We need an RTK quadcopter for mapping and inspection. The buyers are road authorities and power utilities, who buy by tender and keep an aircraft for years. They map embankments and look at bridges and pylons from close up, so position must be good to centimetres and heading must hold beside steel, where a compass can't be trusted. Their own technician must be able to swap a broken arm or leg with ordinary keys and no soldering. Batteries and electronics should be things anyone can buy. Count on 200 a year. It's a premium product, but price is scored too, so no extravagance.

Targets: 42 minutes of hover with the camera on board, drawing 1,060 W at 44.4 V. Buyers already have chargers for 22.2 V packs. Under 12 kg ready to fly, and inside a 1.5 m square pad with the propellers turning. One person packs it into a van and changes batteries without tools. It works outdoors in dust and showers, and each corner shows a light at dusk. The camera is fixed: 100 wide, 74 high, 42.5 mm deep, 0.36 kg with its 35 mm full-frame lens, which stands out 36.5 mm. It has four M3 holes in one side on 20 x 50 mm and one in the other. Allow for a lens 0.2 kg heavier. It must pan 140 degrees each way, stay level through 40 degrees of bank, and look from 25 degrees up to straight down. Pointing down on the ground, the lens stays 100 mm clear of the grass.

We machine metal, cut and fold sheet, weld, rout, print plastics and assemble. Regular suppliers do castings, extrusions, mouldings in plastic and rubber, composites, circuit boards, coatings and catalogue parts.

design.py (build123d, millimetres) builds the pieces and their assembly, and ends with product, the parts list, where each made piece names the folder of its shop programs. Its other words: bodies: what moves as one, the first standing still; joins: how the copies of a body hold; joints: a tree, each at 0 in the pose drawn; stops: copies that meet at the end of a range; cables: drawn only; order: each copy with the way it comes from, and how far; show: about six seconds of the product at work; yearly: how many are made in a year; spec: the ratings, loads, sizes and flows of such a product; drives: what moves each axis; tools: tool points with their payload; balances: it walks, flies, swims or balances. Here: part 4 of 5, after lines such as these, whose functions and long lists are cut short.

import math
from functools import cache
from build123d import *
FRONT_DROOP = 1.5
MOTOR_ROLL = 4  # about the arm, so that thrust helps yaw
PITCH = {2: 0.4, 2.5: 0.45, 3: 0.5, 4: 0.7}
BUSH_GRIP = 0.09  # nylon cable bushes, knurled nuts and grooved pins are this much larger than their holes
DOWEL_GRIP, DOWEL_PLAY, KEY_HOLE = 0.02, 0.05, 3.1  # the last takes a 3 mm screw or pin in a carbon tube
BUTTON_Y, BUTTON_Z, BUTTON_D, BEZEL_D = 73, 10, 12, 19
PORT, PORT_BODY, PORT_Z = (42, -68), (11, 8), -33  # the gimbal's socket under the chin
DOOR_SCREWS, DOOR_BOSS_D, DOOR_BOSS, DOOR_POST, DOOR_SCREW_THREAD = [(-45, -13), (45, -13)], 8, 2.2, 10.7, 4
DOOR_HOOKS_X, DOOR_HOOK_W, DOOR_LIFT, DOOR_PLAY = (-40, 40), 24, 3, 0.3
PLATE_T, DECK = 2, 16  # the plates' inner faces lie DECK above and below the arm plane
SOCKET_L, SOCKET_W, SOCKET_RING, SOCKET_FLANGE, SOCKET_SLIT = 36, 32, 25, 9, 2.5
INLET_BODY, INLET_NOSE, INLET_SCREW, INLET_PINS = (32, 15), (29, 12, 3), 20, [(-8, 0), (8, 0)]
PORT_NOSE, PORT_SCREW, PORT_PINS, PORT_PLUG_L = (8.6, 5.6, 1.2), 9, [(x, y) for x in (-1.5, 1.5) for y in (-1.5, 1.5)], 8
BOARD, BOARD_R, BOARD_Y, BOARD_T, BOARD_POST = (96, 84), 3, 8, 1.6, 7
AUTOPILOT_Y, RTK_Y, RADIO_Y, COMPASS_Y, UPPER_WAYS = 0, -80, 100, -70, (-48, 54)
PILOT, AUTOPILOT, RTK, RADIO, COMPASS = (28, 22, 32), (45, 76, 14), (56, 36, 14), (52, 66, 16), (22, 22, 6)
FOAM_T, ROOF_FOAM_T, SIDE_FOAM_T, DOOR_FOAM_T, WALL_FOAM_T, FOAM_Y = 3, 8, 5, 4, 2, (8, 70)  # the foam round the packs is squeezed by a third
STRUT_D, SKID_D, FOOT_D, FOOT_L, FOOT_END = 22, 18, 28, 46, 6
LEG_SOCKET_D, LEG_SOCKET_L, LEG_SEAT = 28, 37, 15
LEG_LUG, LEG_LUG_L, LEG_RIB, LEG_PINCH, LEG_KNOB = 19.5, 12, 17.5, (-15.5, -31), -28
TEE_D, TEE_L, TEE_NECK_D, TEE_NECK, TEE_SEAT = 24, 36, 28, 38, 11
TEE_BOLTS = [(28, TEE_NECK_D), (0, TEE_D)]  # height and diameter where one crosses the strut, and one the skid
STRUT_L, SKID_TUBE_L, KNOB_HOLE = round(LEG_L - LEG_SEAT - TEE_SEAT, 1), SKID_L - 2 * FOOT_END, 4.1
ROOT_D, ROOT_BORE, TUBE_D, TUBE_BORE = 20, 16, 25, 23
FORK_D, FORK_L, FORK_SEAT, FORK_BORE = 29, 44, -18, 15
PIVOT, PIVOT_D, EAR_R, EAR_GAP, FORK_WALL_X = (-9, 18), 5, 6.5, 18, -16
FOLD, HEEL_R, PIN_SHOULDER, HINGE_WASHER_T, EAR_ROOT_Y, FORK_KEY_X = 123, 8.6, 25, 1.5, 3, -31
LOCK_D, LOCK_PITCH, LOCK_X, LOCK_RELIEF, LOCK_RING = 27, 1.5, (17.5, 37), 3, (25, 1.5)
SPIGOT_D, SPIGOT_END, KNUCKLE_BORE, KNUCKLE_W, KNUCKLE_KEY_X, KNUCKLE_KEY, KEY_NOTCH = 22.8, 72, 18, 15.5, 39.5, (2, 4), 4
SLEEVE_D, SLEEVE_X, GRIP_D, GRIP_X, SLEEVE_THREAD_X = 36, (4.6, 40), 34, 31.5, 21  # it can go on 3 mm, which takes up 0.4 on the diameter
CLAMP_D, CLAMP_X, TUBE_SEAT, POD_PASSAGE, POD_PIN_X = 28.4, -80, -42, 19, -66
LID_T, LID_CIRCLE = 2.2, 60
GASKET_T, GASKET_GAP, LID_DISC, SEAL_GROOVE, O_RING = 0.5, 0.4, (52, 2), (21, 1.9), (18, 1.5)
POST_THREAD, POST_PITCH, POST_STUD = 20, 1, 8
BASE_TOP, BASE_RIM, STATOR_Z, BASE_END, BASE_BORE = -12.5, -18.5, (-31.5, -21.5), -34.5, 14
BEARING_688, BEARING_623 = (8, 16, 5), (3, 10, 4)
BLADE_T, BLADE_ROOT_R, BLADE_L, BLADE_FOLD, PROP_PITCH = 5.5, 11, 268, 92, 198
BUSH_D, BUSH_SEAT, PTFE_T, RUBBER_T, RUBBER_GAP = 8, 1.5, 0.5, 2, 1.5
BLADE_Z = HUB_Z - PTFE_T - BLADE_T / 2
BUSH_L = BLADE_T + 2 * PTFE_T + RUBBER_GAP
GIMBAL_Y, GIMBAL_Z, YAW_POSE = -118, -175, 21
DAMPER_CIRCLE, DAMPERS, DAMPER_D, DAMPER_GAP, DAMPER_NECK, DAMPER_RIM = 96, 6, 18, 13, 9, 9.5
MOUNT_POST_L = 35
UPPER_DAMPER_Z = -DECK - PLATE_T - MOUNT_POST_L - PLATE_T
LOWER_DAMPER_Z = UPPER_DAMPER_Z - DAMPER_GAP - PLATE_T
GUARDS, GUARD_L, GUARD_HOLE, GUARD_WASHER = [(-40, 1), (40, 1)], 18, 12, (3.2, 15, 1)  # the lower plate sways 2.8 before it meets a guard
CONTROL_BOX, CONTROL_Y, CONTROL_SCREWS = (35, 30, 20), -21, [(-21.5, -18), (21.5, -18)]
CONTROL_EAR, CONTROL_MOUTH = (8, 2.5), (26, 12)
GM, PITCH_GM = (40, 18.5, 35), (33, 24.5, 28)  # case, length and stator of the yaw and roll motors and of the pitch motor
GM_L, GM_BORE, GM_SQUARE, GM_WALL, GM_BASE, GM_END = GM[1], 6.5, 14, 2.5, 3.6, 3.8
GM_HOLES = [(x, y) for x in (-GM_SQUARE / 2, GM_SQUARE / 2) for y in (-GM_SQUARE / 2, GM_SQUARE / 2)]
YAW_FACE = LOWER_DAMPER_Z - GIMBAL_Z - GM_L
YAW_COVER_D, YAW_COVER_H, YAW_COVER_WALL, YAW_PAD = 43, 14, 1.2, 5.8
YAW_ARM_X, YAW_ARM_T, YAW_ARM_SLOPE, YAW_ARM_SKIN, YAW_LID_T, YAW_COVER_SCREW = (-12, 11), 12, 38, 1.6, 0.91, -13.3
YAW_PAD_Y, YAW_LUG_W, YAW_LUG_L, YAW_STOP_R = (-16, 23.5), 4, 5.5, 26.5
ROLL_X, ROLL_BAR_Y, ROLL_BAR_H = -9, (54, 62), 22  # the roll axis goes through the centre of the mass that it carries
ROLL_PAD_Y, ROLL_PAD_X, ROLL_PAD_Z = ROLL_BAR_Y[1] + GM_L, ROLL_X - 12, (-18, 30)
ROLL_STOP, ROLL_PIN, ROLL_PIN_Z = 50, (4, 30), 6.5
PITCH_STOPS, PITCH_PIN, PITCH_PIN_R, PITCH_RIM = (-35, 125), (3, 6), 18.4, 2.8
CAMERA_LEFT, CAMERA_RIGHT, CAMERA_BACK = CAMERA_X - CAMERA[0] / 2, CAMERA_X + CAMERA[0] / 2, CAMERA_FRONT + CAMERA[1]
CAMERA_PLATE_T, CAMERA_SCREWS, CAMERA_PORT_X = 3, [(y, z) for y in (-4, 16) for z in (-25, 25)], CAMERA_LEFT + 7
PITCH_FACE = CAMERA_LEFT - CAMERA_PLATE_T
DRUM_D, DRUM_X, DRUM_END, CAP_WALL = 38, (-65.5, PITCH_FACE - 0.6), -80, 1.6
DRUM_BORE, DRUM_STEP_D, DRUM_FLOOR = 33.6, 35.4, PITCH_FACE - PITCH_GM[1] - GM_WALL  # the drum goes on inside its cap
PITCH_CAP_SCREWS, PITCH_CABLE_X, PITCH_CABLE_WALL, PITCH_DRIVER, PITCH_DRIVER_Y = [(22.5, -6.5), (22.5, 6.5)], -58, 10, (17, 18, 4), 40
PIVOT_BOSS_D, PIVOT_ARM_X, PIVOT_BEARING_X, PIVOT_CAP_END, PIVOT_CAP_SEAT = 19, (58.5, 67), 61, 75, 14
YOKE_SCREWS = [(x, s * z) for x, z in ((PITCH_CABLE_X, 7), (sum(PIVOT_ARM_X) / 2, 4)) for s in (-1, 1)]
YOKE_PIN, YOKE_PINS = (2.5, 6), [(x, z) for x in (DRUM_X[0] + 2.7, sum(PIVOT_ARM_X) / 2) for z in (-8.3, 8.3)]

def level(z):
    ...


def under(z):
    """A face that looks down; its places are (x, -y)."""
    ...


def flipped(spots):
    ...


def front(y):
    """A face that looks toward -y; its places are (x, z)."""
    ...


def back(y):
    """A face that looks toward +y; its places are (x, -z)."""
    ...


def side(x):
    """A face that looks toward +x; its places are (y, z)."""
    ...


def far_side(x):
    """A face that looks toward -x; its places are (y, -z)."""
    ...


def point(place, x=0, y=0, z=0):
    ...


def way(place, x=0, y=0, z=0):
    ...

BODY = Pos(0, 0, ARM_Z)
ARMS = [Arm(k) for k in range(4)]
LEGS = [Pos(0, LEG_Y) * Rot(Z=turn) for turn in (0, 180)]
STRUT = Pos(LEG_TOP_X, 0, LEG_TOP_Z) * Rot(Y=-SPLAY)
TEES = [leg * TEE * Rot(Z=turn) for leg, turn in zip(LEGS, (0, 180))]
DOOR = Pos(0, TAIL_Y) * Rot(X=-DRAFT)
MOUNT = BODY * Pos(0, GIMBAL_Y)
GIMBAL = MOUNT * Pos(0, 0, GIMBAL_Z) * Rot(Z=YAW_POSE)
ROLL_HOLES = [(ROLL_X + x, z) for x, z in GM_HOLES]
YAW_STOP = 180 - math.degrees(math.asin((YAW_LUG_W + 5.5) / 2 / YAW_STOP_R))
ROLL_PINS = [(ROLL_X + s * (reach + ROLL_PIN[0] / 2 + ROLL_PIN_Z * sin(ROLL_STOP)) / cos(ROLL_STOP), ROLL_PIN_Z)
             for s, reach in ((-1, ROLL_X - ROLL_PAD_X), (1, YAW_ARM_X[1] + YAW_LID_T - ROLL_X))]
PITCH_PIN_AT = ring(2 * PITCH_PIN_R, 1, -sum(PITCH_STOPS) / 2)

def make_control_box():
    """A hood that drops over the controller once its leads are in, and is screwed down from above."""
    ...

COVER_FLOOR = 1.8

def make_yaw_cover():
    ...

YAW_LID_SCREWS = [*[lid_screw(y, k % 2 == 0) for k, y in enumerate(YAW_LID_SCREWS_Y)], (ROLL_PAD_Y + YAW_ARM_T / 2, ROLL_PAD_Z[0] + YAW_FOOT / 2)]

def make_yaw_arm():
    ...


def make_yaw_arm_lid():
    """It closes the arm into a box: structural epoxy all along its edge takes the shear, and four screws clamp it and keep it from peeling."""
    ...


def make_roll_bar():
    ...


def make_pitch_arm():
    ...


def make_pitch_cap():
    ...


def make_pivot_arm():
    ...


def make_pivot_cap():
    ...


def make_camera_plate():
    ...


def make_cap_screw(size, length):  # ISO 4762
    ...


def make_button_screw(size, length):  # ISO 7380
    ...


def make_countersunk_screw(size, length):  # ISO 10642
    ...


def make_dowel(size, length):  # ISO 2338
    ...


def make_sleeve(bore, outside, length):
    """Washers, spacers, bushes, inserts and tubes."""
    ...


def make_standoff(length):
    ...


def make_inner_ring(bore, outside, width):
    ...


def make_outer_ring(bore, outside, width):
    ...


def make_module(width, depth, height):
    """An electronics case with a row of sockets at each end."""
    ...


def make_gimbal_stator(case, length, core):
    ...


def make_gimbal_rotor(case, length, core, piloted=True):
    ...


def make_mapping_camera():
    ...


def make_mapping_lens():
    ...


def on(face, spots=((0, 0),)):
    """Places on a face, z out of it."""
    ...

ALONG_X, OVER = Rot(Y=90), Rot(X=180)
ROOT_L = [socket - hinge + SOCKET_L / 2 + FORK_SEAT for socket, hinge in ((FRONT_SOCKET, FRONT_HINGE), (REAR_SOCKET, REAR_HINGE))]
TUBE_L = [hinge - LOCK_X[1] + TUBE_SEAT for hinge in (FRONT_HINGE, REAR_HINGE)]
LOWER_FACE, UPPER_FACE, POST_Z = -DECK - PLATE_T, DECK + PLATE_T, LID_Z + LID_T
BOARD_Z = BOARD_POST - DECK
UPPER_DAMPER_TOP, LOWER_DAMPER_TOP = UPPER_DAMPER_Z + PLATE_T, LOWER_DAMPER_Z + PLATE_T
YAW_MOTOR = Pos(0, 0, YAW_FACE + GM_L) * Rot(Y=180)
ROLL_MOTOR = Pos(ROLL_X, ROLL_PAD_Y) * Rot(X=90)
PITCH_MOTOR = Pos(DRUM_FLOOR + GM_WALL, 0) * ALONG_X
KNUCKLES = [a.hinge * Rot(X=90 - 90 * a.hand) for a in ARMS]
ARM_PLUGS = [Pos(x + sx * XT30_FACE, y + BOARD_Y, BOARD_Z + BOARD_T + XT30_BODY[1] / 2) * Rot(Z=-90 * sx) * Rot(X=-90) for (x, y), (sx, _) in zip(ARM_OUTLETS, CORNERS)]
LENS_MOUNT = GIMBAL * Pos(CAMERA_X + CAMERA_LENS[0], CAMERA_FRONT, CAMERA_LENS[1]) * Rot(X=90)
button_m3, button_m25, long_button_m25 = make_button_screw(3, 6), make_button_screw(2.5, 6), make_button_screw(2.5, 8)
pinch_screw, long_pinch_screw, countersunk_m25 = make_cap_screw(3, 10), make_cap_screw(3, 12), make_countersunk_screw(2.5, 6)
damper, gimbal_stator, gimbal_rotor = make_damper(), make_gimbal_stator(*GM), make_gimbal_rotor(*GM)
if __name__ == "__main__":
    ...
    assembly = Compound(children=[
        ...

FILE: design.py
        *[MOUNT * p * make_standoff(GUARD_L) for p in on(under(UPPER_DAMPER_Z), flipped(GUARDS))],  # Drop guard
        *[MOUNT * p * make_sleeve(*GUARD_WASHER) for p in on(under(UPPER_DAMPER_Z - GUARD_L), flipped(GUARDS))],  # Guard washer
        *[MOUNT * p * button_m3 for p in on(level(UPPER_DAMPER_TOP), GUARDS) + on(under(UPPER_DAMPER_Z - GUARD_L - GUARD_WASHER[2]), flipped(GUARDS))],  # Guard screw
        MOUNT * Pos(0, 0, UPPER_DAMPER_TOP) * make_control_box(),  # Control box-1
        MOUNT * Pos(0, CONTROL_Y - 3.5, UPPER_DAMPER_TOP) * make_module(28, 17, 15),  # Gimbal controller-1
        *[MOUNT * p * button_m3 for p in on(level(UPPER_DAMPER_TOP + CONTROL_EAR[1]), CONTROL_SCREWS)],  # Control box screw
        MOUNT * Pos(0, -YAW_STOP_R, LOWER_DAMPER_Z) * OVER * make_cap_screw(3, 5),  # Yaw stop screw-1
        *[p * gimbal_stator for p in (MOUNT * Pos(0, 0, GIMBAL_Z) * YAW_MOTOR, GIMBAL * ROLL_MOTOR)],  # Gimbal motor stator
        *[GIMBAL * p * gimbal_rotor for p in (YAW_MOTOR, ROLL_MOTOR)],  # Gimbal motor rotor
        GIMBAL * PITCH_MOTOR * make_gimbal_stator(*PITCH_GM),  # Pitch motor stator-1
        GIMBAL * PITCH_MOTOR * make_gimbal_rotor(*PITCH_GM, piloted=False),  # Pitch motor rotor-1
        *[MOUNT * p * make_button_screw(2.5, 5) for p in on(level(LOWER_DAMPER_TOP), GM_HOLES)],  # Yaw stator screw
        GIMBAL * make_yaw_arm(),  # Yaw arm-1
        GIMBAL * side(YAW_ARM_X[1]).location * make_yaw_arm_lid(),  # Yaw arm lid-1
        *[GIMBAL * p * button_m25 for p in on(side(YAW_ARM_X[1] + YAW_LID_T), YAW_LID_SCREWS)],  # Yaw lid screw
        *[GIMBAL * p * button_m25 for p in on(under(YAW_FACE - GM_WALL), GM_HOLES)],  # Yaw rotor screw
        GIMBAL * Pos(0, 0, YAW_FACE - YAW_PAD - COVER_FLOOR) * make_yaw_cover(),  # Yaw cover-1
        GIMBAL * Pos(0, YAW_COVER_SCREW, YAW_FACE - YAW_PAD - COVER_FLOOR) * OVER * countersunk_m25,  # Yaw cover screw-1
        *[GIMBAL * p * button_m25 for p in on(back(ROLL_PAD_Y + GM_WALL), ROLL_HOLES)],  # Roll stator screw
        GIMBAL * make_roll_bar(),  # Roll bar-1

        *[GIMBAL * p * make_dowel(*ROLL_PIN) for p in on(back(ROLL_BAR_Y[0]), flipped(ROLL_PINS))],  # Roll stop pin
        *[GIMBAL * p * make_dowel(*YOKE_PIN) for p in on(back(ROLL_BAR_Y[0] - YOKE_PIN[1] / 2), YOKE_PINS)],  # Yoke dowel
        *[GIMBAL * p * button_m25 for p in on(front(ROLL_BAR_Y[1] - GM_WALL), ROLL_HOLES)],  # Roll rotor screw
        *[GIMBAL * p * make_button_screw(2.5, 12) for p in on(back(ROLL_BAR_Y[1]), YOKE_SCREWS)],  # Yoke screw
        GIMBAL * make_pitch_arm(),  # Pitch arm-1
        *[GIMBAL * p * button_m25 for p in on(far_side(DRUM_FLOOR), GM_HOLES)],  # Pitch stator screw
        GIMBAL * Pos(PITCH_CABLE_X, 0) * front(ROLL_BAR_Y[0]).location * make_sleeve(GM_BORE - 1, GM_BORE + BUSH_GRIP, PITCH_CABLE_WALL),  # Pitch cable bush-1
        GIMBAL * make_pitch_cap(),  # Pitch cap-1
        GIMBAL * Pos(DRUM_END + CAP_WALL, PITCH_DRIVER_Y) * ALONG_X * make_module(*PITCH_DRIVER),  # Pitch driver-1
        *[GIMBAL * p * long_button_m25 for p in on(far_side(DRUM_X[0] - 3), PITCH_CAP_SCREWS)],  # Pitch cap screw
        GIMBAL * make_pivot_arm(),  # Pivot arm-1
        GIMBAL * Pos(PIVOT_BEARING_X, 0) * ALONG_X * make_outer_ring(*BEARING_623),  # Pitch bearing outer-1
        GIMBAL * Pos(PIVOT_BEARING_X, 0) * ALONG_X * make_inner_ring(*BEARING_623),  # Pitch bearing inner-1
        GIMBAL * Pos(CAMERA_RIGHT, 0) * ALONG_X * make_sleeve(3.2, 5, PIVOT_BEARING_X - CAMERA_RIGHT),  # Pitch spacer-1
        GIMBAL * Pos(PIVOT_BEARING_X + BEARING_623[2], 0) * ALONG_X * make_cap_screw(3, 14),  # Pitch axle screw-1
        GIMBAL * Pos(PIVOT_ARM_X[1], 0) * ALONG_X * make_pivot_cap(),  # Pivot cap-1
        GIMBAL * make_camera_plate(),  # Camera plate-1
        GIMBAL * on(side(CAMERA_LEFT - PITCH_PIN[1]), PITCH_PIN_AT)[0] * make_dowel(*PITCH_PIN),  # Pitch stop pin-1
        *[GIMBAL * p * countersunk_m25 for p in on(side(CAMERA_LEFT), GM_HOLES)],  # Pitch rotor screw
        *[GIMBAL * p * make_countersunk_screw(3, 8) for p in on(far_side(PITCH_FACE), CAMERA_SCREWS)],  # Camera screw
        GIMBAL * make_mapping_camera(),  # Mapping camera-1
        LENS_MOUNT * make_mapping_lens(),  # Camera lens-1
        GIMBAL * Pos(CAMERA_PORT_X + 9, CAMERA_BACK, -9.5) * Rot(X=-90) * make_module(18, 18, 5),  # Inertial sensor-1
    ])


# ---------------------------------------------------------------- product

BLACK, SHELL_GREY, MOULDED_GREY, CARBON, BLACK_STEEL = "#1b1b1e paint", "#303136 paint", "#303136 plastic", "#26262a plastic", "blackened steel"
ANODISED = "black anodised"
AL6061, AL7075, AL5052, ACETAL = "aluminium 6061-T6", "aluminium 7075-T6", "aluminium 5052-H32", "acetal (POM)"
LAMINATE = "phenolic laminate"
BLADE_NYLON = "PA6-GF30"
STAINLESS = "stainless steel 303"
MOTOR = "brushless outrunner motor 6210, 130 KV, 24 slots, 28 poles, sensorless: frameless stator and rotor"
GIMBAL_MOTOR = "brushless gimbal motor 3510 with hollow shaft, two bearings and magnetic encoder, 24 V"
PITCH_GIMBAL_MOTOR = "brushless gimbal motor 2816 with hollow shaft, two bearings and magnetic encoder, 24 V"
MAPPING_CAMERA = "61 MP full-frame mapping camera with 35 mm lens, 12 V 5 W"
BUTTON_UNIT = "sealed momentary safety button 12 mm with nut"


def made(name, material, finish, **more):
    return {name: {"folder": name.lower().replace(" ", "_"), "material": material, "finish": finish, **more}}


def standard(code, *names, finish=BLACK_STEEL):
    return {name: {"bought": code, "finish": finish} for name in names}


def unit(name, sold_as, material, finish, grams, **more):
    return {name: {"bought": sold_as, "material": material, "finish": finish, "grams": round(grams, 2), **more}}


def carbon_tube(name, outside, bore, length, work):
    """The tube maker grinds, cuts and drills it in one fixture; the order gives every size."""
    grams = 1.55e-3 * math.pi / 4 * (outside ** 2 - bore ** 2) * length
    return unit(name, f"roll-wrapped carbon fibre tube {outside} x {bore}, {length:g} long, ground to h8 outside and machined to drawing, places within 0.05: {work}; cut edges sealed", "carbon fibre", CARBON, grams)


def root_tube(name, length, droop):
    return carbon_tube(name, ROOT_D, ROOT_BORE, length, f"hole {KEY_HOLE} in the lower wall at {SOCKET_L / 2:g} from the inner end{f', leaning {droop} deg outward' * bool(droop)}, "
                                                        f"hole {KEY_HOLE} in the upper wall at {FORK_SEAT - FORK_KEY_X} from the outer end")


def arm_tube(name, length):
    return carbon_tube(name, TUBE_D, TUBE_BORE, length, f"hole {KEY_HOLE} in the upper wall at {TUBE_SEAT - POD_PIN_X} from the outer end, "
                                                        f"two notches {KNUCKLE_KEY[0] + DOWEL_PLAY} wide and {KEY_NOTCH} deep in the inner end, {90 - MOTOR_ROLL} deg to each side of that hole")


def thread(male, size, start, end, pitch=None):
    return {"male": male, "d": size, "pitch": pitch or PITCH[size], "from": list(start), "to": list(end)}


def threads_in(face, spots, size, depth):
    return [thread(False, size, point(p), point(p, z=-depth)) for p in on(face, spots)]


def standoff(name, metal, finish, grams, length):
    return unit(name, f"{metal} hexagon standoff M3 x {length}", metal, finish, grams, threads=threads_in(level(length), [(0, 0)], 3, 7) + threads_in(under(0), [(0, 0)], 3, 7))


POST_THREADS = [thread(True, POST_THREAD, (0, 0, -2), (0, 0, -POST_STUD), POST_PITCH)]
PIECES = {
    **made("Upper shell", "ASA", MOULDED_GREY), **made("Lower shell", "ASA", MOULDED_GREY), **made("Battery door", "PA12", SHELL_GREY),
    **made("Nose cup", "PA12", BLACK), **made("Battery rest", "PA12", "black plastic"), **made("Lead riser", "PA12", "black plastic"),
    **made("Left tee", "PA12", BLACK), **made("Right tee", "PA12", BLACK),
    **made("Control box", "PA12", BLACK), **made("Pitch cap", "PA12", BLACK),
    **made("Lower plate", LAMINATE, CARBON), **made("Upper plate", LAMINATE, CARBON),
    **made("Upper damper plate", LAMINATE, CARBON), **made("Lower damper plate", LAMINATE, CARBON),
    **made("Front socket", AL6061, ANODISED), **made("Rear socket", AL6061, ANODISED), **made("Battery tray", AL5052, "aluminium"),
    **made("Leg beam", AL7075, ANODISED), **made("Leg plate", AL6061, ANODISED), **made("Leg socket", AL6061, ANODISED), **made("Foot", "rubber EPDM", "black rubber"),
    **made("Left fork", AL7075, ANODISED), **made("Right fork", AL7075, ANODISED),
    **made("Knuckle", AL7075, ANODISED, threads=[thread(True, LOCK_D, (LOCK_X[0], 0, 0), (LOCK_X[1], 0, 0), LOCK_PITCH)]),
    **made("Lock sleeve", AL6061, ANODISED, threads=[thread(False, LOCK_D, (SLEEVE_THREAD_X, 0, 0), (SLEEVE_X[1], 0, 0), LOCK_PITCH)]),
    **made("Pod", AL6061, ANODISED), **made("Pod gasket", "silicone", "black rubber"),
    **made("Pod lid", ACETAL, "black plastic", threads=[thread(False, POST_THREAD, (0, 0, LID_T - SEAL_GROOVE[1]), (0, 0, LID_T - POST_STUD), POST_PITCH)]),
    **made("GNSS post", ACETAL, "black plastic", threads=POST_THREADS), **made("Radio post", ACETAL, "black plastic", threads=POST_THREADS),
    **made("Light lens", "PC", "#e4e6ee plastic"), **made("Light board", "FR4", "white plastic"), **made("Power board", "FR4", "green plastic"),
    **made("Motor base", AL6061, "aluminium"), **made("Motor bell", AL6061, "aluminium"), **made("Motor shaft", STAINLESS, "stainless steel"),
    **made("Propeller hub", AL6061, ANODISED), **made("Hub plate", AL6061, ANODISED),
    **made("Clockwise blade", BLADE_NYLON, "#2a2a2d plastic"), **made("Anticlockwise blade", BLADE_NYLON, "#2a2a2d plastic"),
    **made("Yaw cover", AL6061, ANODISED), **made("Yaw arm", AL6061, ANODISED), **made("Yaw arm lid", AL5052, ANODISED),
    **made("Roll bar", AL6061, ANODISED), **made("Pitch arm", AL6061, ANODISED), **made("Pivot arm", AL6061, ANODISED), **made("Pivot cap", AL6061, ANODISED),
    **made("Camera plate", AL6061, ANODISED), **made("Pack guard", "PC", "black plastic"),
    # Screws are set with medium thread lock, but those through the ASA shells, which it would craze, have a nylon patch
    **standard("ISO7380 M3x6", "Frame screw", "Mount screw", "Guard screw", "Control box screw", finish="stainless steel"), **standard("ISO7380 M3x5", "Tray screw", finish="stainless steel"),
    **standard("ISO7380 M3x8", "Shell screw"), **standard("ISO7380 M3x12", "Board screw"), **standard("ISO7380 M3x16", "Chin screw", finish="stainless steel"),
    **standard("ISO7380 M2.5x6", "Battery socket screw", "Gimbal socket screw", "Controller screw", "Yaw lid screw", "Yaw rotor screw", "Roll stator screw", "Roll rotor screw", "Pitch stator screw"),
    **standard("ISO7380 M2.5x5", "Yaw stator screw"), **standard("ISO7380 M2.5x8", "Pitch cap screw"), **standard("ISO7380 M2.5x12", "Yoke screw"),
    **standard("ISO7380 M4x8", "Shaft screw, thread lock"), **standard("ISO7380 M4x10", "Motor screw, thread lock"), **standard("ISO7380 M4x12", "Leg screw"), **standard("ISO7380 M4x18", "Pivot screw, thread lock"),
    **standard("ISO4762 M2x16", "Pilot camera screw"), **standard("ISO4762 M3x8", "Hub screw, thread lock"), **standard("ISO4762 M3x10", "Fork screw", "Pod screw", "Leg pinch screw"),
    **standard("ISO4762 M3x12", "Socket screw"), **standard("ISO4762 M3x20", "Tee screw"), **standard("ISO4762 M3x14", "Pitch axle screw"), **standard("ISO4762 M3x5", "Yaw stop screw"),
    **standard("ISO10642 M2.5x6", "Yaw cover screw", "Pitch rotor screw"), **standard("ISO10642 M2.5x8", "Lid screw"),
    **standard("ISO10642 M3x8", "Camera screw"), **standard("ISO10642 M4x12", "Leg socket screw"), **standard("ISO4026 M3x8", "Set screw"), **standard("ISO4026 M3x6", "Fork set screw"),
    **standard("ISO2338 2x4", "Knuckle key"), **standard("ISO2338 2.5x6", "Yoke dowel"), **standard("ISO2338 3x6", "Pitch stop pin"), **standard("ISO2338 4x30", "Roll stop pin"),
    **unit("Pod pin", "grooved pin 3 x 5, round head, stainless steel, ISO 8746", "stainless steel", BLACK_STEEL, 0.45),
    **standard("TAPPING 2.9x9.5", "Nose cup screw"), **standard("INSERT M3x4", "Insert", finish="brass"),
    **standard("ISO10642 M3x35", "Strut screw"), **standard("ISO10642 M3x30", "Skid screw"), **standard("ISO10511 M3", "Tee nut"),
    **unit("Tee washer", "large washer ISO 7093 M3, 9 x 0.8", "stainless steel", BLACK_STEEL, 0.35),
    **standard("CLINCH M3", "Clinch nut", finish="stainless steel"), **standard("ORING 18x1.5", "Post seal", finish="black rubber"), **standard("ORING 25x1.5", "Lock ring", finish="black rubber"),
    **unit("Plate nut", "knurled broaching nut M3 for laminate", "stainless steel", "stainless steel", 0.3, threads=threads_in(level(1.5), [(0, 0)], 3, 3)),
    **standard("BEARING 688", "Motor bearing outer", "Motor bearing inner", finish="steel"), **standard("BEARING 623", "Pitch bearing outer", "Pitch bearing inner", finish="steel"),
    **unit("Hinge pin", "low-head shoulder screw 5 x 25, M4, 12.9, zinc-nickel, thread lock", "steel", BLACK_STEEL, 5.5, threads=[thread(True, 4, (0, 0, -PIN_SHOULDER), (0, 0, -FORK_D))]),
    **unit("Door thumb screw", "captive knurled thumb screw M3 x 12, head 12 x 6", "stainless steel", BLACK_STEEL, 5.2, threads=[thread(True, 3, (0, 0, DOOR_SCREW_THREAD - 12), (0, 0, -12))]),
    **unit("Leg thumb screw", "knurled knob screw M4 x 8, head 11 x 8, with nylon patch", "stainless steel", BLACK_STEEL, 6, threads=[thread(True, 4, (0, 0, 0), (0, 0, -8))]),
    **unit("Hinge washer", "polyurethane friction washer 5.3 x 13 x 1.5, 95 Shore A", "polyurethane rubber", "black rubber", 0.2), **unit("Friction washer", "PTFE washer 8.4 x 18 x 0.5", "PTFE", "black plastic", 0.22),
    **unit("Wave washer", "wave spring washer for bearing 625, 15.6 x 12.8 x 0.2, 20 N", "spring steel", "steel", 0.1, flexible=True),
    **unit("Rubber washer", "EPDM washer 8.4 x 14 x 2", "rubber", "black rubber", 0.23), **unit("Wire bush", "nylon cable bush for a 7 mm hole, 7.5 long", "PA6", "black plastic", 0.1),
    **unit("Cable sleeve", "slit four-hole rubber cable insert for an 18 mm bore", "rubber", "black rubber", 3.2), **unit("Root tube bush", "flanged nylon cable bush for a 16 mm hole, with a funnel mouth", "PA6", "black plastic", 0.7),
    **unit("Well plug", "rubber blanking plug for an 8 mm hole", "rubber", "black rubber", 0.5), **unit("Vent mesh", "self-adhesive water-repellent vent mesh 48 x 30", "PET", "black plastic", 0.2),
    **unit("Belly mesh", "self-adhesive water-repellent vent mesh 68 x 58", "PET", "black plastic", 0.5), **unit("Grille mesh", "self-adhesive water-repellent vent mesh 34 x 34", "PET", "black plastic", 0.2),
    **unit("Root tube ring", "soft EPDM ring 19.5 x 24 x 1.5", "rubber", "black rubber", 0.27),
    **unit("Pitch cable bush", "nylon cable bush for a 6.5 mm hole, 10 long", "PA6", "black plastic", 0.1),
    **unit("Shaft washer", "large washer ISO 7093 M4", "stainless steel", "stainless steel", 0.8), **unit("Bearing spacer", "ground bearing spacer 8 x 10 x 12", "stainless steel", "stainless steel", 2.5),
    **unit("Guard washer", "penny washer 3.2 x 15 x 1", "stainless steel", BLACK_STEEL, 1.3), **unit("Board spacer", "nylon spacer sleeve M3 x 7", "PA6", "white plastic", 0.2),
    **unit("Pivot bush", f"steel spacer bush 4.2 x 8 x {BUSH_L + BUSH_SEAT:g}", "stainless steel", "stainless steel", 2.7), **unit("Pitch spacer", "steel spacer 3.2 x 5 x 5", "stainless steel", BLACK_STEEL, 0.45),
    **standoff("Pillar", "aluminium", "red paint", 2, 2 * DECK), **standoff("Mount post", "brass", "brass", 6.9, MOUNT_POST_L), **standoff("Drop guard", "brass", "brass", 3.2, GUARD_L),
    **root_tube("Front root tube", ROOT_L[0], FRONT_DROOP), **root_tube("Rear root tube", ROOT_L[1], 0), **arm_tube("Front arm tube", TUBE_L[0]), **arm_tube("Rear arm tube", TUBE_L[1]),
    **carbon_tube("Strut", STRUT_D, STRUT_D - 3, STRUT_L, f"hole {KEY_HOLE} through both walls at {TEE_BOLTS[0][0] - TEE_SEAT} from the lower end, "
                                                          f"hole {KNOB_HOLE} in one wall at {-LEG_KNOB - LEG_SEAT} from the upper end, in line with it"),
    **carbon_tube("Skid", SKID_D, SKID_D - 3, SKID_TUBE_L, f"hole {KEY_HOLE} through both walls in the middle"),
    **unit("Motor stator", MOTOR, "steel", "copper", 135), **unit("Motor rotor", MOTOR, "steel", BLACK, 50),
    **unit("Speed controller", "field-oriented speed controller 12S 60 A, CAN and PWM, with 5 V light outlet", "FR4", "#14304e plastic", 38),
    **unit("Thermal pad", "self-adhesive thermal pad 14 x 8 x 2", "silicone", "#7fa6c9 plastic", 0.6),
    **unit("GNSS antenna", "multi-band helical GNSS antenna with MMCX socket", "FR4", "#b8862c plastic", 11), **unit("Radio antenna", "2.4 GHz sleeve dipole antenna with MMCX socket", "FR4", "#b8862c plastic", 6),
    **unit("GNSS bung", "rubber bung 6 x 16 x 6", "rubber", "black rubber", 1.2), **unit("Radio bung", "rubber bung 6 x 13 x 6", "rubber", "black rubber", 0.7),
    **unit("Battery", "lithium battery pack 6S 22.2 V 22 Ah with handle, protection board, thermistor and isolated CAN cell monitor", "lithium cells", "#23262b plastic", 1900),
    **unit("Battery socket", "AS150U panel socket with signal pins, 70 A, 140 A peak", "PA6", "black plastic", 19, threads=threads_in(under(0), [(-INLET_SCREW, 0), (INLET_SCREW, 0)], 2.5, 4)),
    **unit("Battery plug", "AS150U anti-spark plug with signal pins, 70 A, 140 A peak", "PA6", "black plastic", 16),
    **unit("Arm fuse", "surface-mount fuse 40 A, 80 V DC, breaking 1500 A", "FR4", "white plastic", 1),
    **unit("Arm outlet", "XT30PW board socket, 15 A, 30 A peak", "PA6", "yellow plastic", 1.4), **unit("Arm plug", "XT30U plug, 15 A, 30 A peak", "PA6", "yellow plastic", 1.1),
    **unit("Gimbal socket", "keyed panel socket with screw flange, 4 poles at 3 mm, 250 V 5 A", "PA6", "black plastic", 2.8,
           threads=threads_in(under(-DECK - PORT_Z), [(-PORT_SCREW, 0), (PORT_SCREW, 0)], 2.5, 4)),
    **unit("Gimbal plug", "keyed latching plug, 4 poles at 3 mm, 250 V 5 A", "PA6", "white plastic", 1.3),
    **unit("Radio cooler", "heat sink 50 x 50 x 10 with fan 12 V 1 W and thermal tape, 1.5 K/W", "aluminium", ANODISED, 42),
    **unit("Flight controller", "flight controller with gyroscopes, accelerometers and barometer on its carrier, 5 V 3 W", "ABS", "orange plastic", 73),
    **unit("RTK receiver", "dual-antenna RTK GNSS receiver, 5 V 1 W", "ABS", "#3b3d42 plastic", 40), **unit("Radio", "control, telemetry and video radio, 12 V 8 W", "aluminium", "#55585e paint", 74),
    **unit("Compass", "magnetometer module, CAN, 5 V", "ABS", "black plastic", 5),
    **unit("Autopilot foam", "self-adhesive damping foam pad", "foam", "grey plastic", 1.5), **unit("Door foam", "self-adhesive foam pad, 4 thick", "foam", "grey plastic", 0.4),
    **unit("Roof foam", "self-adhesive foam block with a sliding film, 8 thick", "foam", "grey plastic", 0.7), **unit("Wall foam", "self-adhesive foam sheet, 2 thick", "foam", "grey plastic", 0.3),
    **unit("Side foam", "self-adhesive foam strip with a sliding film, 5 thick", "foam", "grey plastic", 0.25),
    **unit("Pilot camera", "pilot camera 28 mm, 12 V 2 W", "ABS", "#222226 plastic", 24, threads=threads_in(side(PILOT[0] / 2), [(0, 0)], 2, 6) + threads_in(far_side(-PILOT[0] / 2), [(0, 0)], 2, 6)),
    **unit("Safety button", BUTTON_UNIT, "stainless steel", BLACK, 8, threads=[thread(True, BUTTON_D, (0, 0, 0), (0, 0, -14), 0.75)]),
    **unit("Button nut", "panel nut M12 x 0.75", "brass", "steel", 1.2, threads=[thread(False, BUTTON_D, (0, 0, 0), (0, 0, 2.5), 0.75)]),
    **unit("Landing light", "self-adhesive LED landing light, 12 V 1 W, with lead and JST PH plug", "PC", "#efe9d8 plastic", 4),
    **unit("Damper", "rubber damper ball 18 mm with pull tail", "rubber", "#2c2c30 rubber", 2.6),
    **unit("Gimbal controller", "three-axis brushless gimbal controller with converter, 44.4 V 2 A in, 24 V out, current-limited", "FR4", "#14304e plastic", 16),
    **unit("Pitch driver", "gimbal motor driver with encoder input and camera outlet, 24 V 2.5 A", "FR4", "#14304e plastic", 4), **unit("Inertial sensor", "gimbal inertial sensor in its case", "ABS", "black plastic", 3),
    **unit("Gimbal motor stator", GIMBAL_MOTOR, "aluminium", BLACK, 60, threads=threads_in(under(0), GM_HOLES, 2.5, GM_BASE)),
    **unit("Pitch motor stator", PITCH_GIMBAL_MOTOR, "aluminium", BLACK, 57, threads=threads_in(under(0), GM_HOLES, 2.5, GM_BASE)),
    **unit("Gimbal motor rotor", GIMBAL_MOTOR, "aluminium", BLACK, 33, threads=threads_in(level(GM_L), GM_HOLES, 2.5, GM_END)),
    **unit("Pitch motor rotor", PITCH_GIMBAL_MOTOR, "aluminium", BLACK, 33, threads=threads_in(level(PITCH_GM[1]), GM_HOLES, 2.5, GM_END)),
    **unit("Mapping camera", MAPPING_CAMERA, "magnesium", "#202023 paint", 243, threads=threads_in(far_side(CAMERA_LEFT), CAMERA_SCREWS, 3, 6) + threads_in(side(CAMERA_RIGHT), [(0, 0)], 3, 6)),
    **unit("Camera lens", MAPPING_CAMERA, "aluminium", "#2b2b30 paint", 120),
}


def some(name, first, last=None):
    return [f"{name}-{k}" for k in range(first, (last or first) + 1)]


def share(name, index, each=1):
    """The copies that belong to one arm, leg or blade."""
    return some(name, index * each + 1, (index + 1) * each)


def put(copies, place=None, toward=(0, 0, 1), travel=40):
    """A step of the order; toward is in the place's own axes."""
    copies = [copies] if isinstance(copies, str) else copies
    return {"put": copies, "from": way(place, *toward), "travel": travel} if place else {"put": copies}


def group(name, *steps):
    return {"group": name, "steps": list(steps)}


def hinge(name, base, body, place, at, axis, **more):
    return {"name": name, "type": "hinge", "on": base, "moves": body, "at": point(place, *at), "axis": way(place, *axis), **more}


def each(joint, value, arms=ARMS):
    """One setting for the same joint of several arms."""
    return {joint.format(a.index + 1): value for a in arms}


def cable(d, colour, *stretches):
    """A stretch is a body, a place, and rows of x, y, z and a direction in that place."""
    return {"d": d, "finish": f"{colour} rubber", "through": [[body, point(place, *row[:3]), way(place, *row[3:])] for body, place, *rows in stretches for row in rows]}


X, Y, Z, MINUS_X, MINUS_Y, MINUS_Z = (1, 0, 0), (0, 1, 0), (0, 0, 1), (-1, 0, 0), (0, -1, 0), (0, 0, -1)
TURNS = 360 / LOCK_PITCH  # degrees of the lock sleeve for each millimetre
UNLOCKED = 10 * TURNS
BODIES, JOINS, JOINTS, STOPS, DRIVES = {"frame": ["Lower plate-1"]}, [], [], [], []
SOCKET_STEPS, ARM_STEPS, PROPELLER_STEPS, LEG_STEPS = [], [], [], []

for a in ARMS:
    k, n = a.index, a.index + 1
    end, twin, handed = "Front" if a.front else "Rear", k % 2 + 1, k // 2 + 1
    own = lambda name, each=1: share(name, k, each)
    fork = f"{'Left' if a.hand > 0 else 'Right'} fork-{handed}"
    socket, root, tube = f"{end} socket-{twin}", f"{end} root tube-{twin}", f"{end} arm tube-{twin}"
    post, antenna, bung = [f"{'GNSS' if a.front else 'Radio'} {name}-{twin}" for name in ("post", "antenna", "bung")]
    blades = share("Clockwise blade" if a.hand > 0 else "Anticlockwise blade", k // 2, 2)
    outers, inners, washers, brakes = own("Motor bearing outer", 2), own("Motor bearing inner", 2), own("Friction washer", 4), own("Hinge washer", 2)
    BODIES[f"arm {n}"] = [tube, post, antenna, bung, *outers, *brakes, *own("Pod screw", 2), *own("Thermal pad", 2), *own("Controller screw", 2), *own("Lid screw", 4), *own("Motor screw, thread lock", 4),
                          *[f"{name}-{n}" for name in ("Knuckle", "Knuckle key", "Lock ring", "Cable sleeve", "Pod", "Pod pin", "Speed controller", "Light board", "Light lens", "Pod gasket", "Pod lid",
                                                       "Post seal", "Motor base", "Wire bush", "Motor stator", "Wave washer")]]
    BODIES[f"sleeve {n}"] = own("Lock sleeve")
    BODIES[f"rotor {n}"] = [*inners, *washers, *own("Hub screw, thread lock", 4), *own("Pivot bush", 2), *own("Rubber washer", 2), *own("Pivot screw, thread lock", 2),
                            *[f"{name}-{n}" for name in ("Motor rotor", "Motor bell", "Motor shaft", "Bearing spacer", "Shaft washer", "Shaft screw, thread lock", "Propeller hub", "Hub plate")]]
    # The pinch screws take 1 N m in forks and leg sockets, 0.6 in the arm sockets and 0.4 in the thin clamp of the pod; a screw or pin through each tube sets its angle and holds it if the clamp slackens
    JOINS += [[root, socket, "clamp"], [root, fork, "clamp"], [tube, f"Knuckle-{n}", "glue"], [f"Cable sleeve-{n}", f"Knuckle-{n}", "press"], [tube, f"Pod-{n}", "clamp"], [bung, post, "press"],
              [f"Root tube bush-{n}", root, "press"], [f"Root tube ring-{n}", root, "press"], [f"Knuckle key-{n}", f"Knuckle-{n}", "glue"], [f"Pod pin-{n}", f"Pod-{n}", "press"], *[[brake, f"Knuckle-{n}", "glue"] for brake in brakes],
              [f"Arm outlet-{n}", "Power board-1", "solder"], [f"Arm fuse-{n}", "Power board-1", "solder"], [f"Arm plug-{n}", f"Arm outlet-{n}", "press"],
              [f"Light board-{n}", f"Pod-{n}", "glue"], [f"Light lens-{n}", f"Pod-{n}", "glue"], *[[pad, f"Pod-{n}", "glue"] for pad in own("Thermal pad", 2)],
              [f"Motor stator-{n}", f"Motor base-{n}", "glue"], [f"Wire bush-{n}", f"Motor base-{n}", "press"], [outers[1], f"Motor base-{n}", "press"],
              [f"Motor rotor-{n}", f"Motor bell-{n}", "glue"], [f"Motor shaft-{n}", f"Motor bell-{n}", "press"]]
    # The sleeve's cone of 4 degrees squeezes the halves of fork and knuckle together; an O-ring drags in its bore, so that it can't run back
    # Two hard polyurethane washers, squeezed by a sixth, hold a folded arm with about 3 N m; its weight gives 1.4
    JOINTS += [hinge(f"fold {n}", "frame", f"arm {n}", a.hinge, (PIVOT[0], a.hand * PIVOT[1], 0), (0, 0, a.hand), range=[0, FOLD], after={f"lock {n}": UNLOCKED}, holds_by=[brakes[0], fork]),
               {**hinge(f"lock {n}", f"arm {n}", f"sleeve {n}", a.hinge, (SLEEVE_THREAD_X, 0, 0), X), "type": "screw", "pitch": LOCK_PITCH, "range": [0, (LOCK_X[1] - SLEEVE_THREAD_X + 1) * TURNS], "comes_out": True,
                "holds_by": [f"Lock ring-{n}", f"Lock sleeve-{n}"]},
               hinge(f"rotor {n}", f"arm {n}", f"rotor {n}", a.pod, (0, 0, sum(STATOR_Z) / 2), (0, 0, -a.hand))]
    STOPS += [{"joint": f"fold {n}", "at": at, "between": [f"Knuckle-{n}", fork]} for at in (0, FOLD)] + [{"joint": f"lock {n}", "at": 0, "between": [f"Lock sleeve-{n}", fork]}]
    DRIVES += [{"joint": f"rotor {n}", "by": [f"Motor stator-{n}", f"Motor rotor-{n}"], "rated": 0.9, "peak": 1.6, "speed": 5770 * 6, "brake": False}]  # unloaded; it hovers at 3400 rpm
    for j, (blade, pivot) in enumerate(zip(blades, a.pivots)):
        name = f"blade {n}{'ab'[j]}"
        BODIES[name] = [blade]
        JOINTS += [hinge(name, f"rotor {n}", name, pivot, (0, 0, BLADE_Z), (0, 0, 2 * j - 1), range=[0, 2 * BLADE_FOLD], holds_by=[washers[2 * j + 1], blade])]
        STOPS += [{"joint": name, "at": at, "between": [blade, f"Propeller hub-{n}"]} for at in (0, 2 * BLADE_FOLD)]
    SOCKET_STEPS += [group(f"socket {n}", put(socket), put(root, a.axis, X, 50), put(own("Set screw"), a.socket, MINUS_Z, 15), put(own("Socket screw", 2), a.socket, MINUS_Y, 30),
                           put(own("Root tube bush"), a.axis, MINUS_X, 10), put(own("Root tube ring"), a.axis, X, 95)),
                     put(f"@socket {n}", BODY)]
    # The bell is balanced with putty in its trough. Blades are paired within 0.05 g, and the propeller is balanced as a whole before it goes on
    ARM_STEPS += [
        group(f"bell {n}", put(own("Motor bell")), put(own("Motor shaft"), a.pod, Z, 20), put(own("Motor rotor"), a.pod)),
        group(f"motor {n}", put(own("Motor base")), put(own("Wire bush"), a.pod, Z, 15), put([outers[1], inners[1]], a.pod, MINUS_Z, 15), put(own("Bearing spacer"), a.pod, Z, 25),
              put(own("Wave washer"), a.pod, Z, 15), put([outers[0], inners[0]], a.pod, Z, 15), put(own("Motor stator"), a.pod, MINUS_Z, 25), put(f"@bell {n}", a.pod, MINUS_Z),
              put(own("Shaft washer"), a.pod, Z, 10), put(own("Shaft screw, thread lock"), a.pod, Z, 15)),
        group(f"post {n}", put(post), put(own("Post seal"), a.pod, MINUS_Z, 15)),
        group(f"lid {n}", put(own("Pod lid")), put(f"@post {n}", a.pod, Z, 15), put(antenna, a.pod, MINUS_Z, 75), put(bung, a.pod, MINUS_Z, 15)),
        group(f"tube {n}", put(own("Knuckle")), put(brakes[0], a.hinge, Z, 15), put(brakes[1], a.hinge, MINUS_Z, 15), put(own("Cable sleeve"), a.axis, X, 65), put(own("Lock ring"), a.axis, X, 65),
              put(own("Knuckle key"), KNUCKLES[k], Y, 10), put(tube, a.axis, X, 45), put(own("Lock sleeve"), a.axis, X, TUBE_L[0] + 45)),
        group(f"arm {n}", put(own("Pod")), put(f"@motor {n}", a.pod, MINUS_Z, 25), put(own("Motor screw, thread lock", 4), a.pod, Z, 45), put(own("Thermal pad", 2), a.pod), put(own("Speed controller"), a.pod),
              put(own("Controller screw", 2), a.pod), put(own("Light board"), a.pod, X, 15), put(own("Light lens"), a.pod, X, 15), put(f"@tube {n}", a.axis, MINUS_X, 50), put(own("Pod pin"), a.pod, Z, 10),
              put(own("Pod screw", 2), a.pod, MINUS_Y, 25), put(own("Pod gasket"), a.pod), put(f"@lid {n}", a.pod), put(own("Lid screw", 4), a.pod), put(fork, a.hinge, MINUS_X), put(own("Hinge pin"), a.hinge, MINUS_Z)),
        put(f"@arm {n}", a.axis, X), put(own("Fork set screw"), a.hinge, Z, 15), put(own("Fork screw", 2), a.hinge, (0, -a.hand, 0), 25), put(own("Arm plug"), ARM_PLUGS[k], Z, 10)]
    PROPELLER_STEPS += [
        group(f"propeller {n}", put(own("Propeller hub")), *[put(copies, a.pod, MINUS_Z, 30) for copies in (own("Pivot bush", 2), washers[::2], *blades[::-a.hand], washers[1::2],
                                                                                                          own("Rubber washer", 2), own("Hub plate"), own("Pivot screw, thread lock", 2))]),
        put(f"@propeller {n}", a.pod, MINUS_Z, 30), put(own("Hub screw, thread lock", 4), a.pod, MINUS_Z, 30)]

for k, leg in enumerate(LEGS):
    n, feet, tee = k + 1, share("Foot", k, 2), ("Left tee-1", "Right tee-1")[k]
    washers, nuts = share("Tee washer", k, 3), share("Tee nut", k, 3)
    # The tee's pinch bolt takes 0.4 N m, which puts 12 MPa under its washers; the cross bolts work in shear, and their nuts are only run up snug
    JOINS += [[f"Strut-{n}", f"Leg socket-{n}", "clamp"], [f"Strut-{n}", tee, "clamp"], [f"Skid-{n}", tee, "glue"],
              *[[foot_copy, f"Skid-{n}", "press"] for foot_copy in feet]]
    LEG_STEPS += [
        group(f"leg socket {n}", put(f"Leg socket-{n}"), put(f"Leg plate-{n}", leg), put(share("Leg socket screw", k, 4), leg)),
        put(f"@leg socket {n}", leg, MINUS_Z), put(share("Leg screw", k, 4), leg, MINUS_Z, 60),
        group(f"leg {n}", put(tee), put(f"Skid-{n}", leg, Y, 210), put(feet[0], leg, MINUS_Y, 50), put(feet[1], leg, Y, 50), put(f"Strut-{n}", leg * STRUT),
              put([f"Strut screw-{n}", f"Skid screw-{n}"], leg * STRUT, X), put(washers[1:], leg * STRUT, MINUS_X, 15), put(nuts[1:], leg * STRUT, MINUS_X, 15),
              put(f"Tee washer-{6 + n}", TEES[k], MINUS_X, 15), put(f"Tee screw-{n}", TEES[k], MINUS_X, 30), put(washers[0], TEES[k], X, 15), put(nuts[0], TEES[k], X, 15)),
        put(f"@leg {n}", leg * STRUT, MINUS_Z), put(f"Leg thumb screw-{n}", leg * STRUT, X, 15), put(f"Leg pinch screw-{n}", leg, MINUS_Y, 30)]

BODIES["yaw"] = ["Gimbal motor rotor-1", "Yaw arm-1", "Yaw arm lid-1", "Yaw cover-1", "Yaw cover screw-1", "Gimbal motor stator-2", *some("Yaw lid screw", 1, 4), *some("Yaw rotor screw", 1, 4), *some("Roll stator screw", 1, 4)]
BODIES["roll"] = ["Gimbal motor rotor-2", "Roll bar-1", "Pitch arm-1", "Pitch cable bush-1", "Pitch cap-1", "Pitch driver-1", "Pivot arm-1", "Pivot cap-1", "Pitch bearing outer-1", "Pitch motor stator-1",
                  *some("Roll rotor screw", 1, 4), *some("Yoke screw", 1, 4), *some("Pitch stator screw", 1, 4), *some("Pitch cap screw", 1, 2), *some("Roll stop pin", 1, 2), *some("Yoke dowel", 1, 4)]
BODIES["camera"] = ["Pitch motor rotor-1", "Camera plate-1", "Pitch stop pin-1", "Mapping camera-1", "Camera lens-1", "Inertial sensor-1", "Pitch bearing inner-1", "Pitch spacer-1", "Pitch axle screw-1",
                    *some("Pitch rotor screw", 1, 4), *some("Camera screw", 1, 4)]
# The controller keeps inside the stops: yaw 160 and roll 45 each way, pitch from 30 up to 120 down
YAW_RANGE = [round(s * YAW_STOP - YAW_POSE, 1) for s in (-1, 1)]
JOINTS += [hinge("gimbal yaw", "frame", "yaw", GIMBAL, (0, 0, YAW_FACE + GM_L / 2), Z, range=YAW_RANGE),
           hinge("gimbal roll", "yaw", "roll", GIMBAL, (ROLL_X, ROLL_BAR_Y[1] + GM_L / 2, 0), Y, range=[-ROLL_STOP, ROLL_STOP]),
           hinge("gimbal pitch", "roll", "camera", GIMBAL, (PITCH_FACE - PITCH_GM[1] / 2, 0, 0), X, range=list(PITCH_STOPS))]
STOPS += [*[{"joint": "gimbal yaw", "at": at, "between": ["Yaw arm-1", "Yaw stop screw-1"]} for at in YAW_RANGE],
          {"joint": "gimbal roll", "at": ROLL_STOP, "between": ["Roll stop pin-1", "Yaw arm-1"]}, {"joint": "gimbal roll", "at": -ROLL_STOP, "between": ["Roll stop pin-2", "Yaw arm lid-1"]},
          *[{"joint": "gimbal pitch", "at": at, "between": ["Pitch stop pin-1", "Pitch arm-1"]} for at in PITCH_STOPS]]
GIMBAL_MOTORS = [[f"{motor} motor stator-{n}", f"{motor} motor rotor-{n}"] for motor, n in (("Gimbal", 1), ("Gimbal", 2), ("Pitch", 1))]
# Stators of 35 x 10 and of 28 x 16 give the rated torque at 10 kPa in the air gap; the payload asks 0.09 N m of the pitch motor
DRIVES += [{"joint": f"gimbal {axis}", "by": pair, "rated": 0.2, "peak": 0.4, "speed": 100, "brake": False} for axis, pair in zip(("yaw", "roll", "pitch"), GIMBAL_MOTORS)]
JOINS += [*[[nut, "Lower plate-1", "press"] for nut in some("Plate nut", 1, 6)], *[[nut, "Upper plate-1", "press"] for nut in some("Plate nut", 7, 10)], ["Plate nut-11", "Lower damper plate-1", "press"],
          *[[nut, "Upper damper plate-1", "press"] for nut in some("Plate nut", 12, 13)], *[[nut, "Battery tray-1", "press"] for nut in some("Clinch nut", 1, 8)], *[[guard, "Battery tray-1", "glue"] for guard in some("Pack guard", 1, 2)],
          *[[plug, "Upper shell-1", "press"] for plug in some("Well plug", 1, 4)], *[[mesh, "Upper shell-1", "glue"] for mesh in some("Vent mesh", 1, 2)], *[[mesh, "Lower shell-1", "glue"] for mesh in ("Belly mesh-1", "Grille mesh-1")], ["Radio cooler-1", "Radio-1", "glue"],
          *[[pin, "Roll bar-1", "press"] for pin in some("Roll stop pin", 1, 2) + some("Yoke dowel", 1, 4)], ["Pitch stop pin-1", "Camera plate-1", "press"],
          ["Lead riser-1", "Battery rest-1", "glue"], *[[f"Insert-{n}", host, "press"] for n, host in enumerate(4 * ["Battery rest-1"] + 2 * ["Lower shell-1"] + 2 * ["Battery door-1"], 1)],
          *[[ball, f"{plate} damper plate-1", "snap"] for ball in some("Damper", 1, DAMPERS) for plate in ("Upper", "Lower")],
          *[[f"Battery plug-{n}", f"Battery socket-{n}", "press"] for n in (1, 2)], *[[f"Door foam-{n}", "Battery door-1", "glue"] for n in (1, 2)],
          *[[pad, "Lower plate-1", "glue"] for pad in some("Roof foam", 1, 4)], *[[pad, "Lower shell-1", "glue"] for pad in some("Wall foam", 1, 2)], *[[pad, "Battery tray-1", "glue"] for pad in some("Side foam", 1, 4)],
          *[[copy, "Upper plate-1", "glue"] for copy in ("Autopilot foam-1", "RTK receiver-1", "Radio-1")], ["Flight controller-1", "Autopilot foam-1", "glue"],
          ["Gimbal plug-1", "Gimbal socket-1", "press"], ["Compass-1", "Upper shell-1", "glue"], ["Landing light-1", "Battery tray-1", "glue"], ["Gimbal controller-1", "Upper damper plate-1", "glue"],
          ["Yaw arm lid-1", "Yaw arm-1", "glue"], ["Pitch driver-1", "Pitch cap-1", "glue"], ["Inertial sensor-1", "Mapping camera-1", "glue"],
          ["Pitch cable bush-1", "Pitch arm-1", "press"], ["Pitch bearing outer-1", "Pivot arm-1", "glue"], ["Pivot cap-1", "Pivot arm-1", "glue"]]

ORDER = [
    put("Lower plate-1"), put(some("Plate nut", 1, 2), BODY), put(some("Plate nut", 3, 6), BODY, MINUS_Z),
    *SOCKET_STEPS, put(some("Pillar", 1, 4), BODY), put(some("Frame screw", 1, 20), BODY, MINUS_Z),
    put(some("Mount post", 1, 4), BODY, MINUS_Z), put(some("Mount screw", 1, 4), BODY),
    group("board", put("Power board-1"), put(some("Arm fuse", 1, 4), BODY), put(some("Arm outlet", 1, 4), BODY)), put(some("Board spacer", 1, 4), BODY), put("@board", BODY), put(some("Board screw", 1, 4), BODY),
    put([*some("Battery socket", 1, 2), "Gimbal socket-1"], BODY), put(some("Battery socket screw", 1, 4) + some("Gimbal socket screw", 1, 2), BODY, MINUS_Z), put(some("Roof foam", 1, 4), BODY, MINUS_Z),
    group("nose", put("Nose cup-1"), put("Pilot camera-1", BODY, MINUS_Y), put("Pilot camera screw-1", BODY, X, 25), put("Pilot camera screw-2", BODY, MINUS_X, 25)),
    put("@nose", BODY, Z, 60), put(some("Nose cup screw", 1, 2), BODY, MINUS_Z, 50),
    group("rest", put("Battery rest-1"), put(some("Insert", 1, 4), BODY, MINUS_Z, 10), put("Lead riser-1", BODY, Z, 20)),
    group("tray", put("Battery tray-1"), put(some("Clinch nut", 1, 4), BODY, MINUS_Z, 10), put(some("Clinch nut", 5, 8), BODY, MINUS_Z, 10), put(some("Pack guard", 1, 2), BODY, MINUS_Z, 10),
          {"put": ["Leg beam-1"], "path": [[0, 0, 2], [0, 130, 0]]}, put("Landing light-1", BODY, MINUS_Z, 10), {"put": ["@rest"], "path": [[0, 0, 6], [0, 180, 0]]},
          put(some("Side foam", 1, 2), BODY, X, 10), put(some("Side foam", 3, 4), BODY, MINUS_X, 10)),
    put("@tray", BODY, MINUS_Z), put(some("Tray screw", 1, 8), BODY),  # the light's plug goes ahead through the riser's hole, and into the open board

    *ARM_STEPS,  # each arm comes with its leads and plugs, which are laid while the frame is open
    group("upper plate", put("Upper plate-1"), put(some("Plate nut", 7, 10), BODY, MINUS_Z, 10)),
    put("@upper plate", BODY), put(some("Frame screw", 21, 40), BODY), put(["Autopilot foam-1", "RTK receiver-1", "Radio-1"], BODY), put(["Flight controller-1", "Radio cooler-1"], BODY),
    group("lower shell", put("Lower shell-1"), put(some("Insert", 5, 6), DOOR, Y, 15), put(some("Wall foam", 1, 2), BODY, Y, 10), put(["Belly mesh-1", "Grille mesh-1"], BODY, Z, 10)),
    put("@lower shell", BODY, MINUS_Z, 130), put(some("Shell screw", 5, 8), BODY, MINUS_Z), put(some("Chin screw", 1, 2), BODY, MINUS_Z, 100),
    *LEG_STEPS,
    group("pitch cap", put("Pitch cap-1"), put("Pitch driver-1", GIMBAL, X, 20)),
    group("camera plate", put("Camera plate-1"), put("Pitch stop pin-1", GIMBAL, MINUS_X, 10)),
    group("roll bar", put("Roll bar-1"), put(some("Roll stop pin", 1, 2), GIMBAL, Y, 15), put(some("Yoke dowel", 1, 4), GIMBAL, MINUS_Y, 10)),
    group("pitch side", put("Pitch arm-1"), put("Pitch cable bush-1", GIMBAL, Y, 15), put(GIMBAL_MOTORS[2], GIMBAL, X, 35), put(some("Pitch stator screw", 1, 4), GIMBAL, MINUS_X, 15), put("@camera plate", GIMBAL, X, 15),
          put(some("Pitch rotor screw", 1, 4), GIMBAL, X, 15), put(["Mapping camera-1", "Camera lens-1"], GIMBAL, X, 15), put(some("Camera screw", 1, 4), GIMBAL, MINUS_X, 35),
          put("Inertial sensor-1", GIMBAL, Y, 30), put("@pitch cap", GIMBAL, MINUS_X, 15), put(some("Pitch cap screw", 1, 2), GIMBAL, MINUS_X, 25)),
    group("gimbal", put("Lower damper plate-1"), put("Plate nut-11", BODY, Z, 10), put("Yaw stop screw-1", BODY, MINUS_Z, 10), put(GIMBAL_MOTORS[0], BODY, MINUS_Z), put(some("Yaw stator screw", 1, 4), BODY),
          put("Yaw arm-1", BODY, MINUS_Z), put(some("Yaw rotor screw", 1, 4), BODY, MINUS_Z), put(GIMBAL_MOTORS[1], GIMBAL, MINUS_Y),
          put(some("Roll stator screw", 1, 4), GIMBAL, Y, 25), put("Yaw arm lid-1", GIMBAL, X), put(some("Yaw lid screw", 1, 4), GIMBAL, X, 15), put("Yaw cover-1", BODY, MINUS_Z), put("Yaw cover screw-1", BODY, MINUS_Z),
          put("@roll bar", GIMBAL, MINUS_Y), put(some("Roll rotor screw", 1, 4), GIMBAL, MINUS_Y), put("@pitch side", GIMBAL, MINUS_Y, 80), put("Pivot arm-1", GIMBAL, MINUS_Y, 80), put(some("Yoke screw", 1, 4), GIMBAL, Y),
          put("Pitch spacer-1", GIMBAL, X, 20), put(["Pitch bearing outer-1", "Pitch bearing inner-1"], GIMBAL, X, 15), put("Pitch axle screw-1", GIMBAL, X, 25), put("Pivot cap-1", GIMBAL, X, 15)),
    # The gimbal is plugged into its open controller and closed on the bench. It goes on and comes off whole, by one plug and four screws, which the key reaches through the lower damper plate
    group("mount", put("Upper damper plate-1"), put(some("Plate nut", 12, 13), BODY, MINUS_Z, 10), put("Gimbal controller-1", BODY), put(some("Drop guard", 1, 2), BODY, MINUS_Z), put(some("Guard screw", 1, 2), BODY),
          put(some("Damper", 1, DAMPERS), BODY, MINUS_Z), put("@gimbal", BODY, MINUS_Z, 60), put(some("Guard washer", 1, 2), BODY, MINUS_Z, 15), put(some("Guard screw", 3, 4), BODY, MINUS_Z, 15),
          put("Control box-1", BODY), put(some("Control box screw", 1, 2), BODY)),
    put("@mount", BODY, MINUS_Z, 80), {"put": some("Mount screw", 5, 6), "path": [[0, 0, -25], [0, -60, 0]]}, put(some("Mount screw", 7, 8), BODY, MINUS_Z, 25), put("Gimbal plug-1", BODY, MINUS_Z, 15),
    group("upper shell", put("Upper shell-1"), put("Compass-1", BODY, MINUS_Z, 90), put("Safety button-1", BODY, X, 30), put("Button nut-1", BODY, MINUS_X, 25),
          put("Vent mesh-1", BODY, X, 10), put("Vent mesh-2", BODY, MINUS_X, 10)),
    put("@upper shell", BODY, Z, 80), put(some("Shell screw", 1, 4), BODY, Z, 60), put(some("Well plug", 1, 4), BODY, Z, 15),
    *PROPELLER_STEPS,
    put(some("Battery", 1, 2), BODY, Y, 200), {"put": some("Battery plug", 1, 2), "path": [[0, 0, -14], [0, 30, 0]]},
    group("door", put("Battery door-1"), put(some("Insert", 7, 8), DOOR, Y, 10), put(some("Door foam", 1, 2), BODY, MINUS_Y, 10)),
    {"put": ["@door"], "path": [way(DOOR, z=DOOR_LIFT), way(DOOR, y=40)]}, put(some("Door thumb screw", 1, 2), DOOR, Y, 15)]

# Rails. 44.4 V (50.4 V full), 24 A in hover, 102 A peak: two 6S packs in series, each through its AS150U plug and 8 AWG leads to the power board, which measures it.
#   Each pack reports its cells and temperature to the flight controller by CAN, on the plug's signal pins.
#   The plugs are the main switch; the safety button disarms all four drives through the flight controller.
#   Each pack's protection board opens on a short circuit. The motor rail has no other fuse, as a blown one would drop the aircraft. From it, each arm's outlet has its own fuse of 40 A.
#   Each converter has its own series resistor, clamp and fuse from that rail, so that a fault on 12 V leaves the flight controller's 5 V standing.
#   44.4 V 2 A behind a 3.15 A fuse that breaks 1500 A: the gimbal with its camera. This red lead is soldered to the board, and ends with the gimbal's CAN pair in the socket under the chin.
#   12 V 2 A from the power board, 1 A used: the radio (JST XH, 2 poles), and through it its fan and the pilot camera; the landing light (JST PH, twin lead) behind a fuse of its own.
#   5 V 2 A from the power board, 1 A used: flight controller (JST XH, 4 poles), and through it the RTK receiver, compass and safety button.
#   The lower shell carries no lead. Those of compass and button have a loop, and are plugged with the upper shell 100 mm up.
# Each rotor: its speed controller (60 A, sensorless, no brake) in the pod takes 44.4 V on two 14 AWG leads with an XT30 plug (6 A in hover, 25 A peak)
#   and CAN from the flight controller, and gives three phases to the stator and 5 V 0.2 A to the light board.
#   A coaxial lead with MMCX plugs joins each antenna to the RTK receiver (front) or the radio (rear).
#   A rubber sleeve grips the leads in the knuckle. From there a stiff braid sheathes them across the hinge and ends, bound with shrink sleeve, inside the root tube.
#   A fold draws it 39 mm along the smooth bore, with 50 mm or more still inside, so its end passes no edge; the leads follow through the bush from their loop between the frame plates.
# Gimbal: its controller makes 24 V and drives yaw and roll, each by one lead for phases and encoder. Two micro-coaxial bundles go through the hollow shafts
#   to the pitch driver, which has such a lead to its motor; from there one goes on to the camera (12 V) and one to the inertial sensor.
PAD_Z, OUTLET_Z = BOARD_Z + BOARD_T, BOARD_Z + BOARD_T + 7
FRONT_WAY, REAR_WAY = UPPER_WAYS
LOOP_R, LOOP_BACK, PLUG_BEND, TERMINAL_Z = 14, 29, 11.5, -1.5
PILOT_PORT, RTK_PORT, RADIO_PORT = UPPER_FACE + FOAM_T + 0.4 * AUTOPILOT[2], UPPER_FACE + 0.4 * RTK[2], UPPER_FACE + 0.4 * RADIO[2]
PILOT_END, RTK_END, RADIO_END = AUTOPILOT[1] / 2, RTK_Y + RTK[1] / 2, RADIO_Y - RADIO[1] / 2
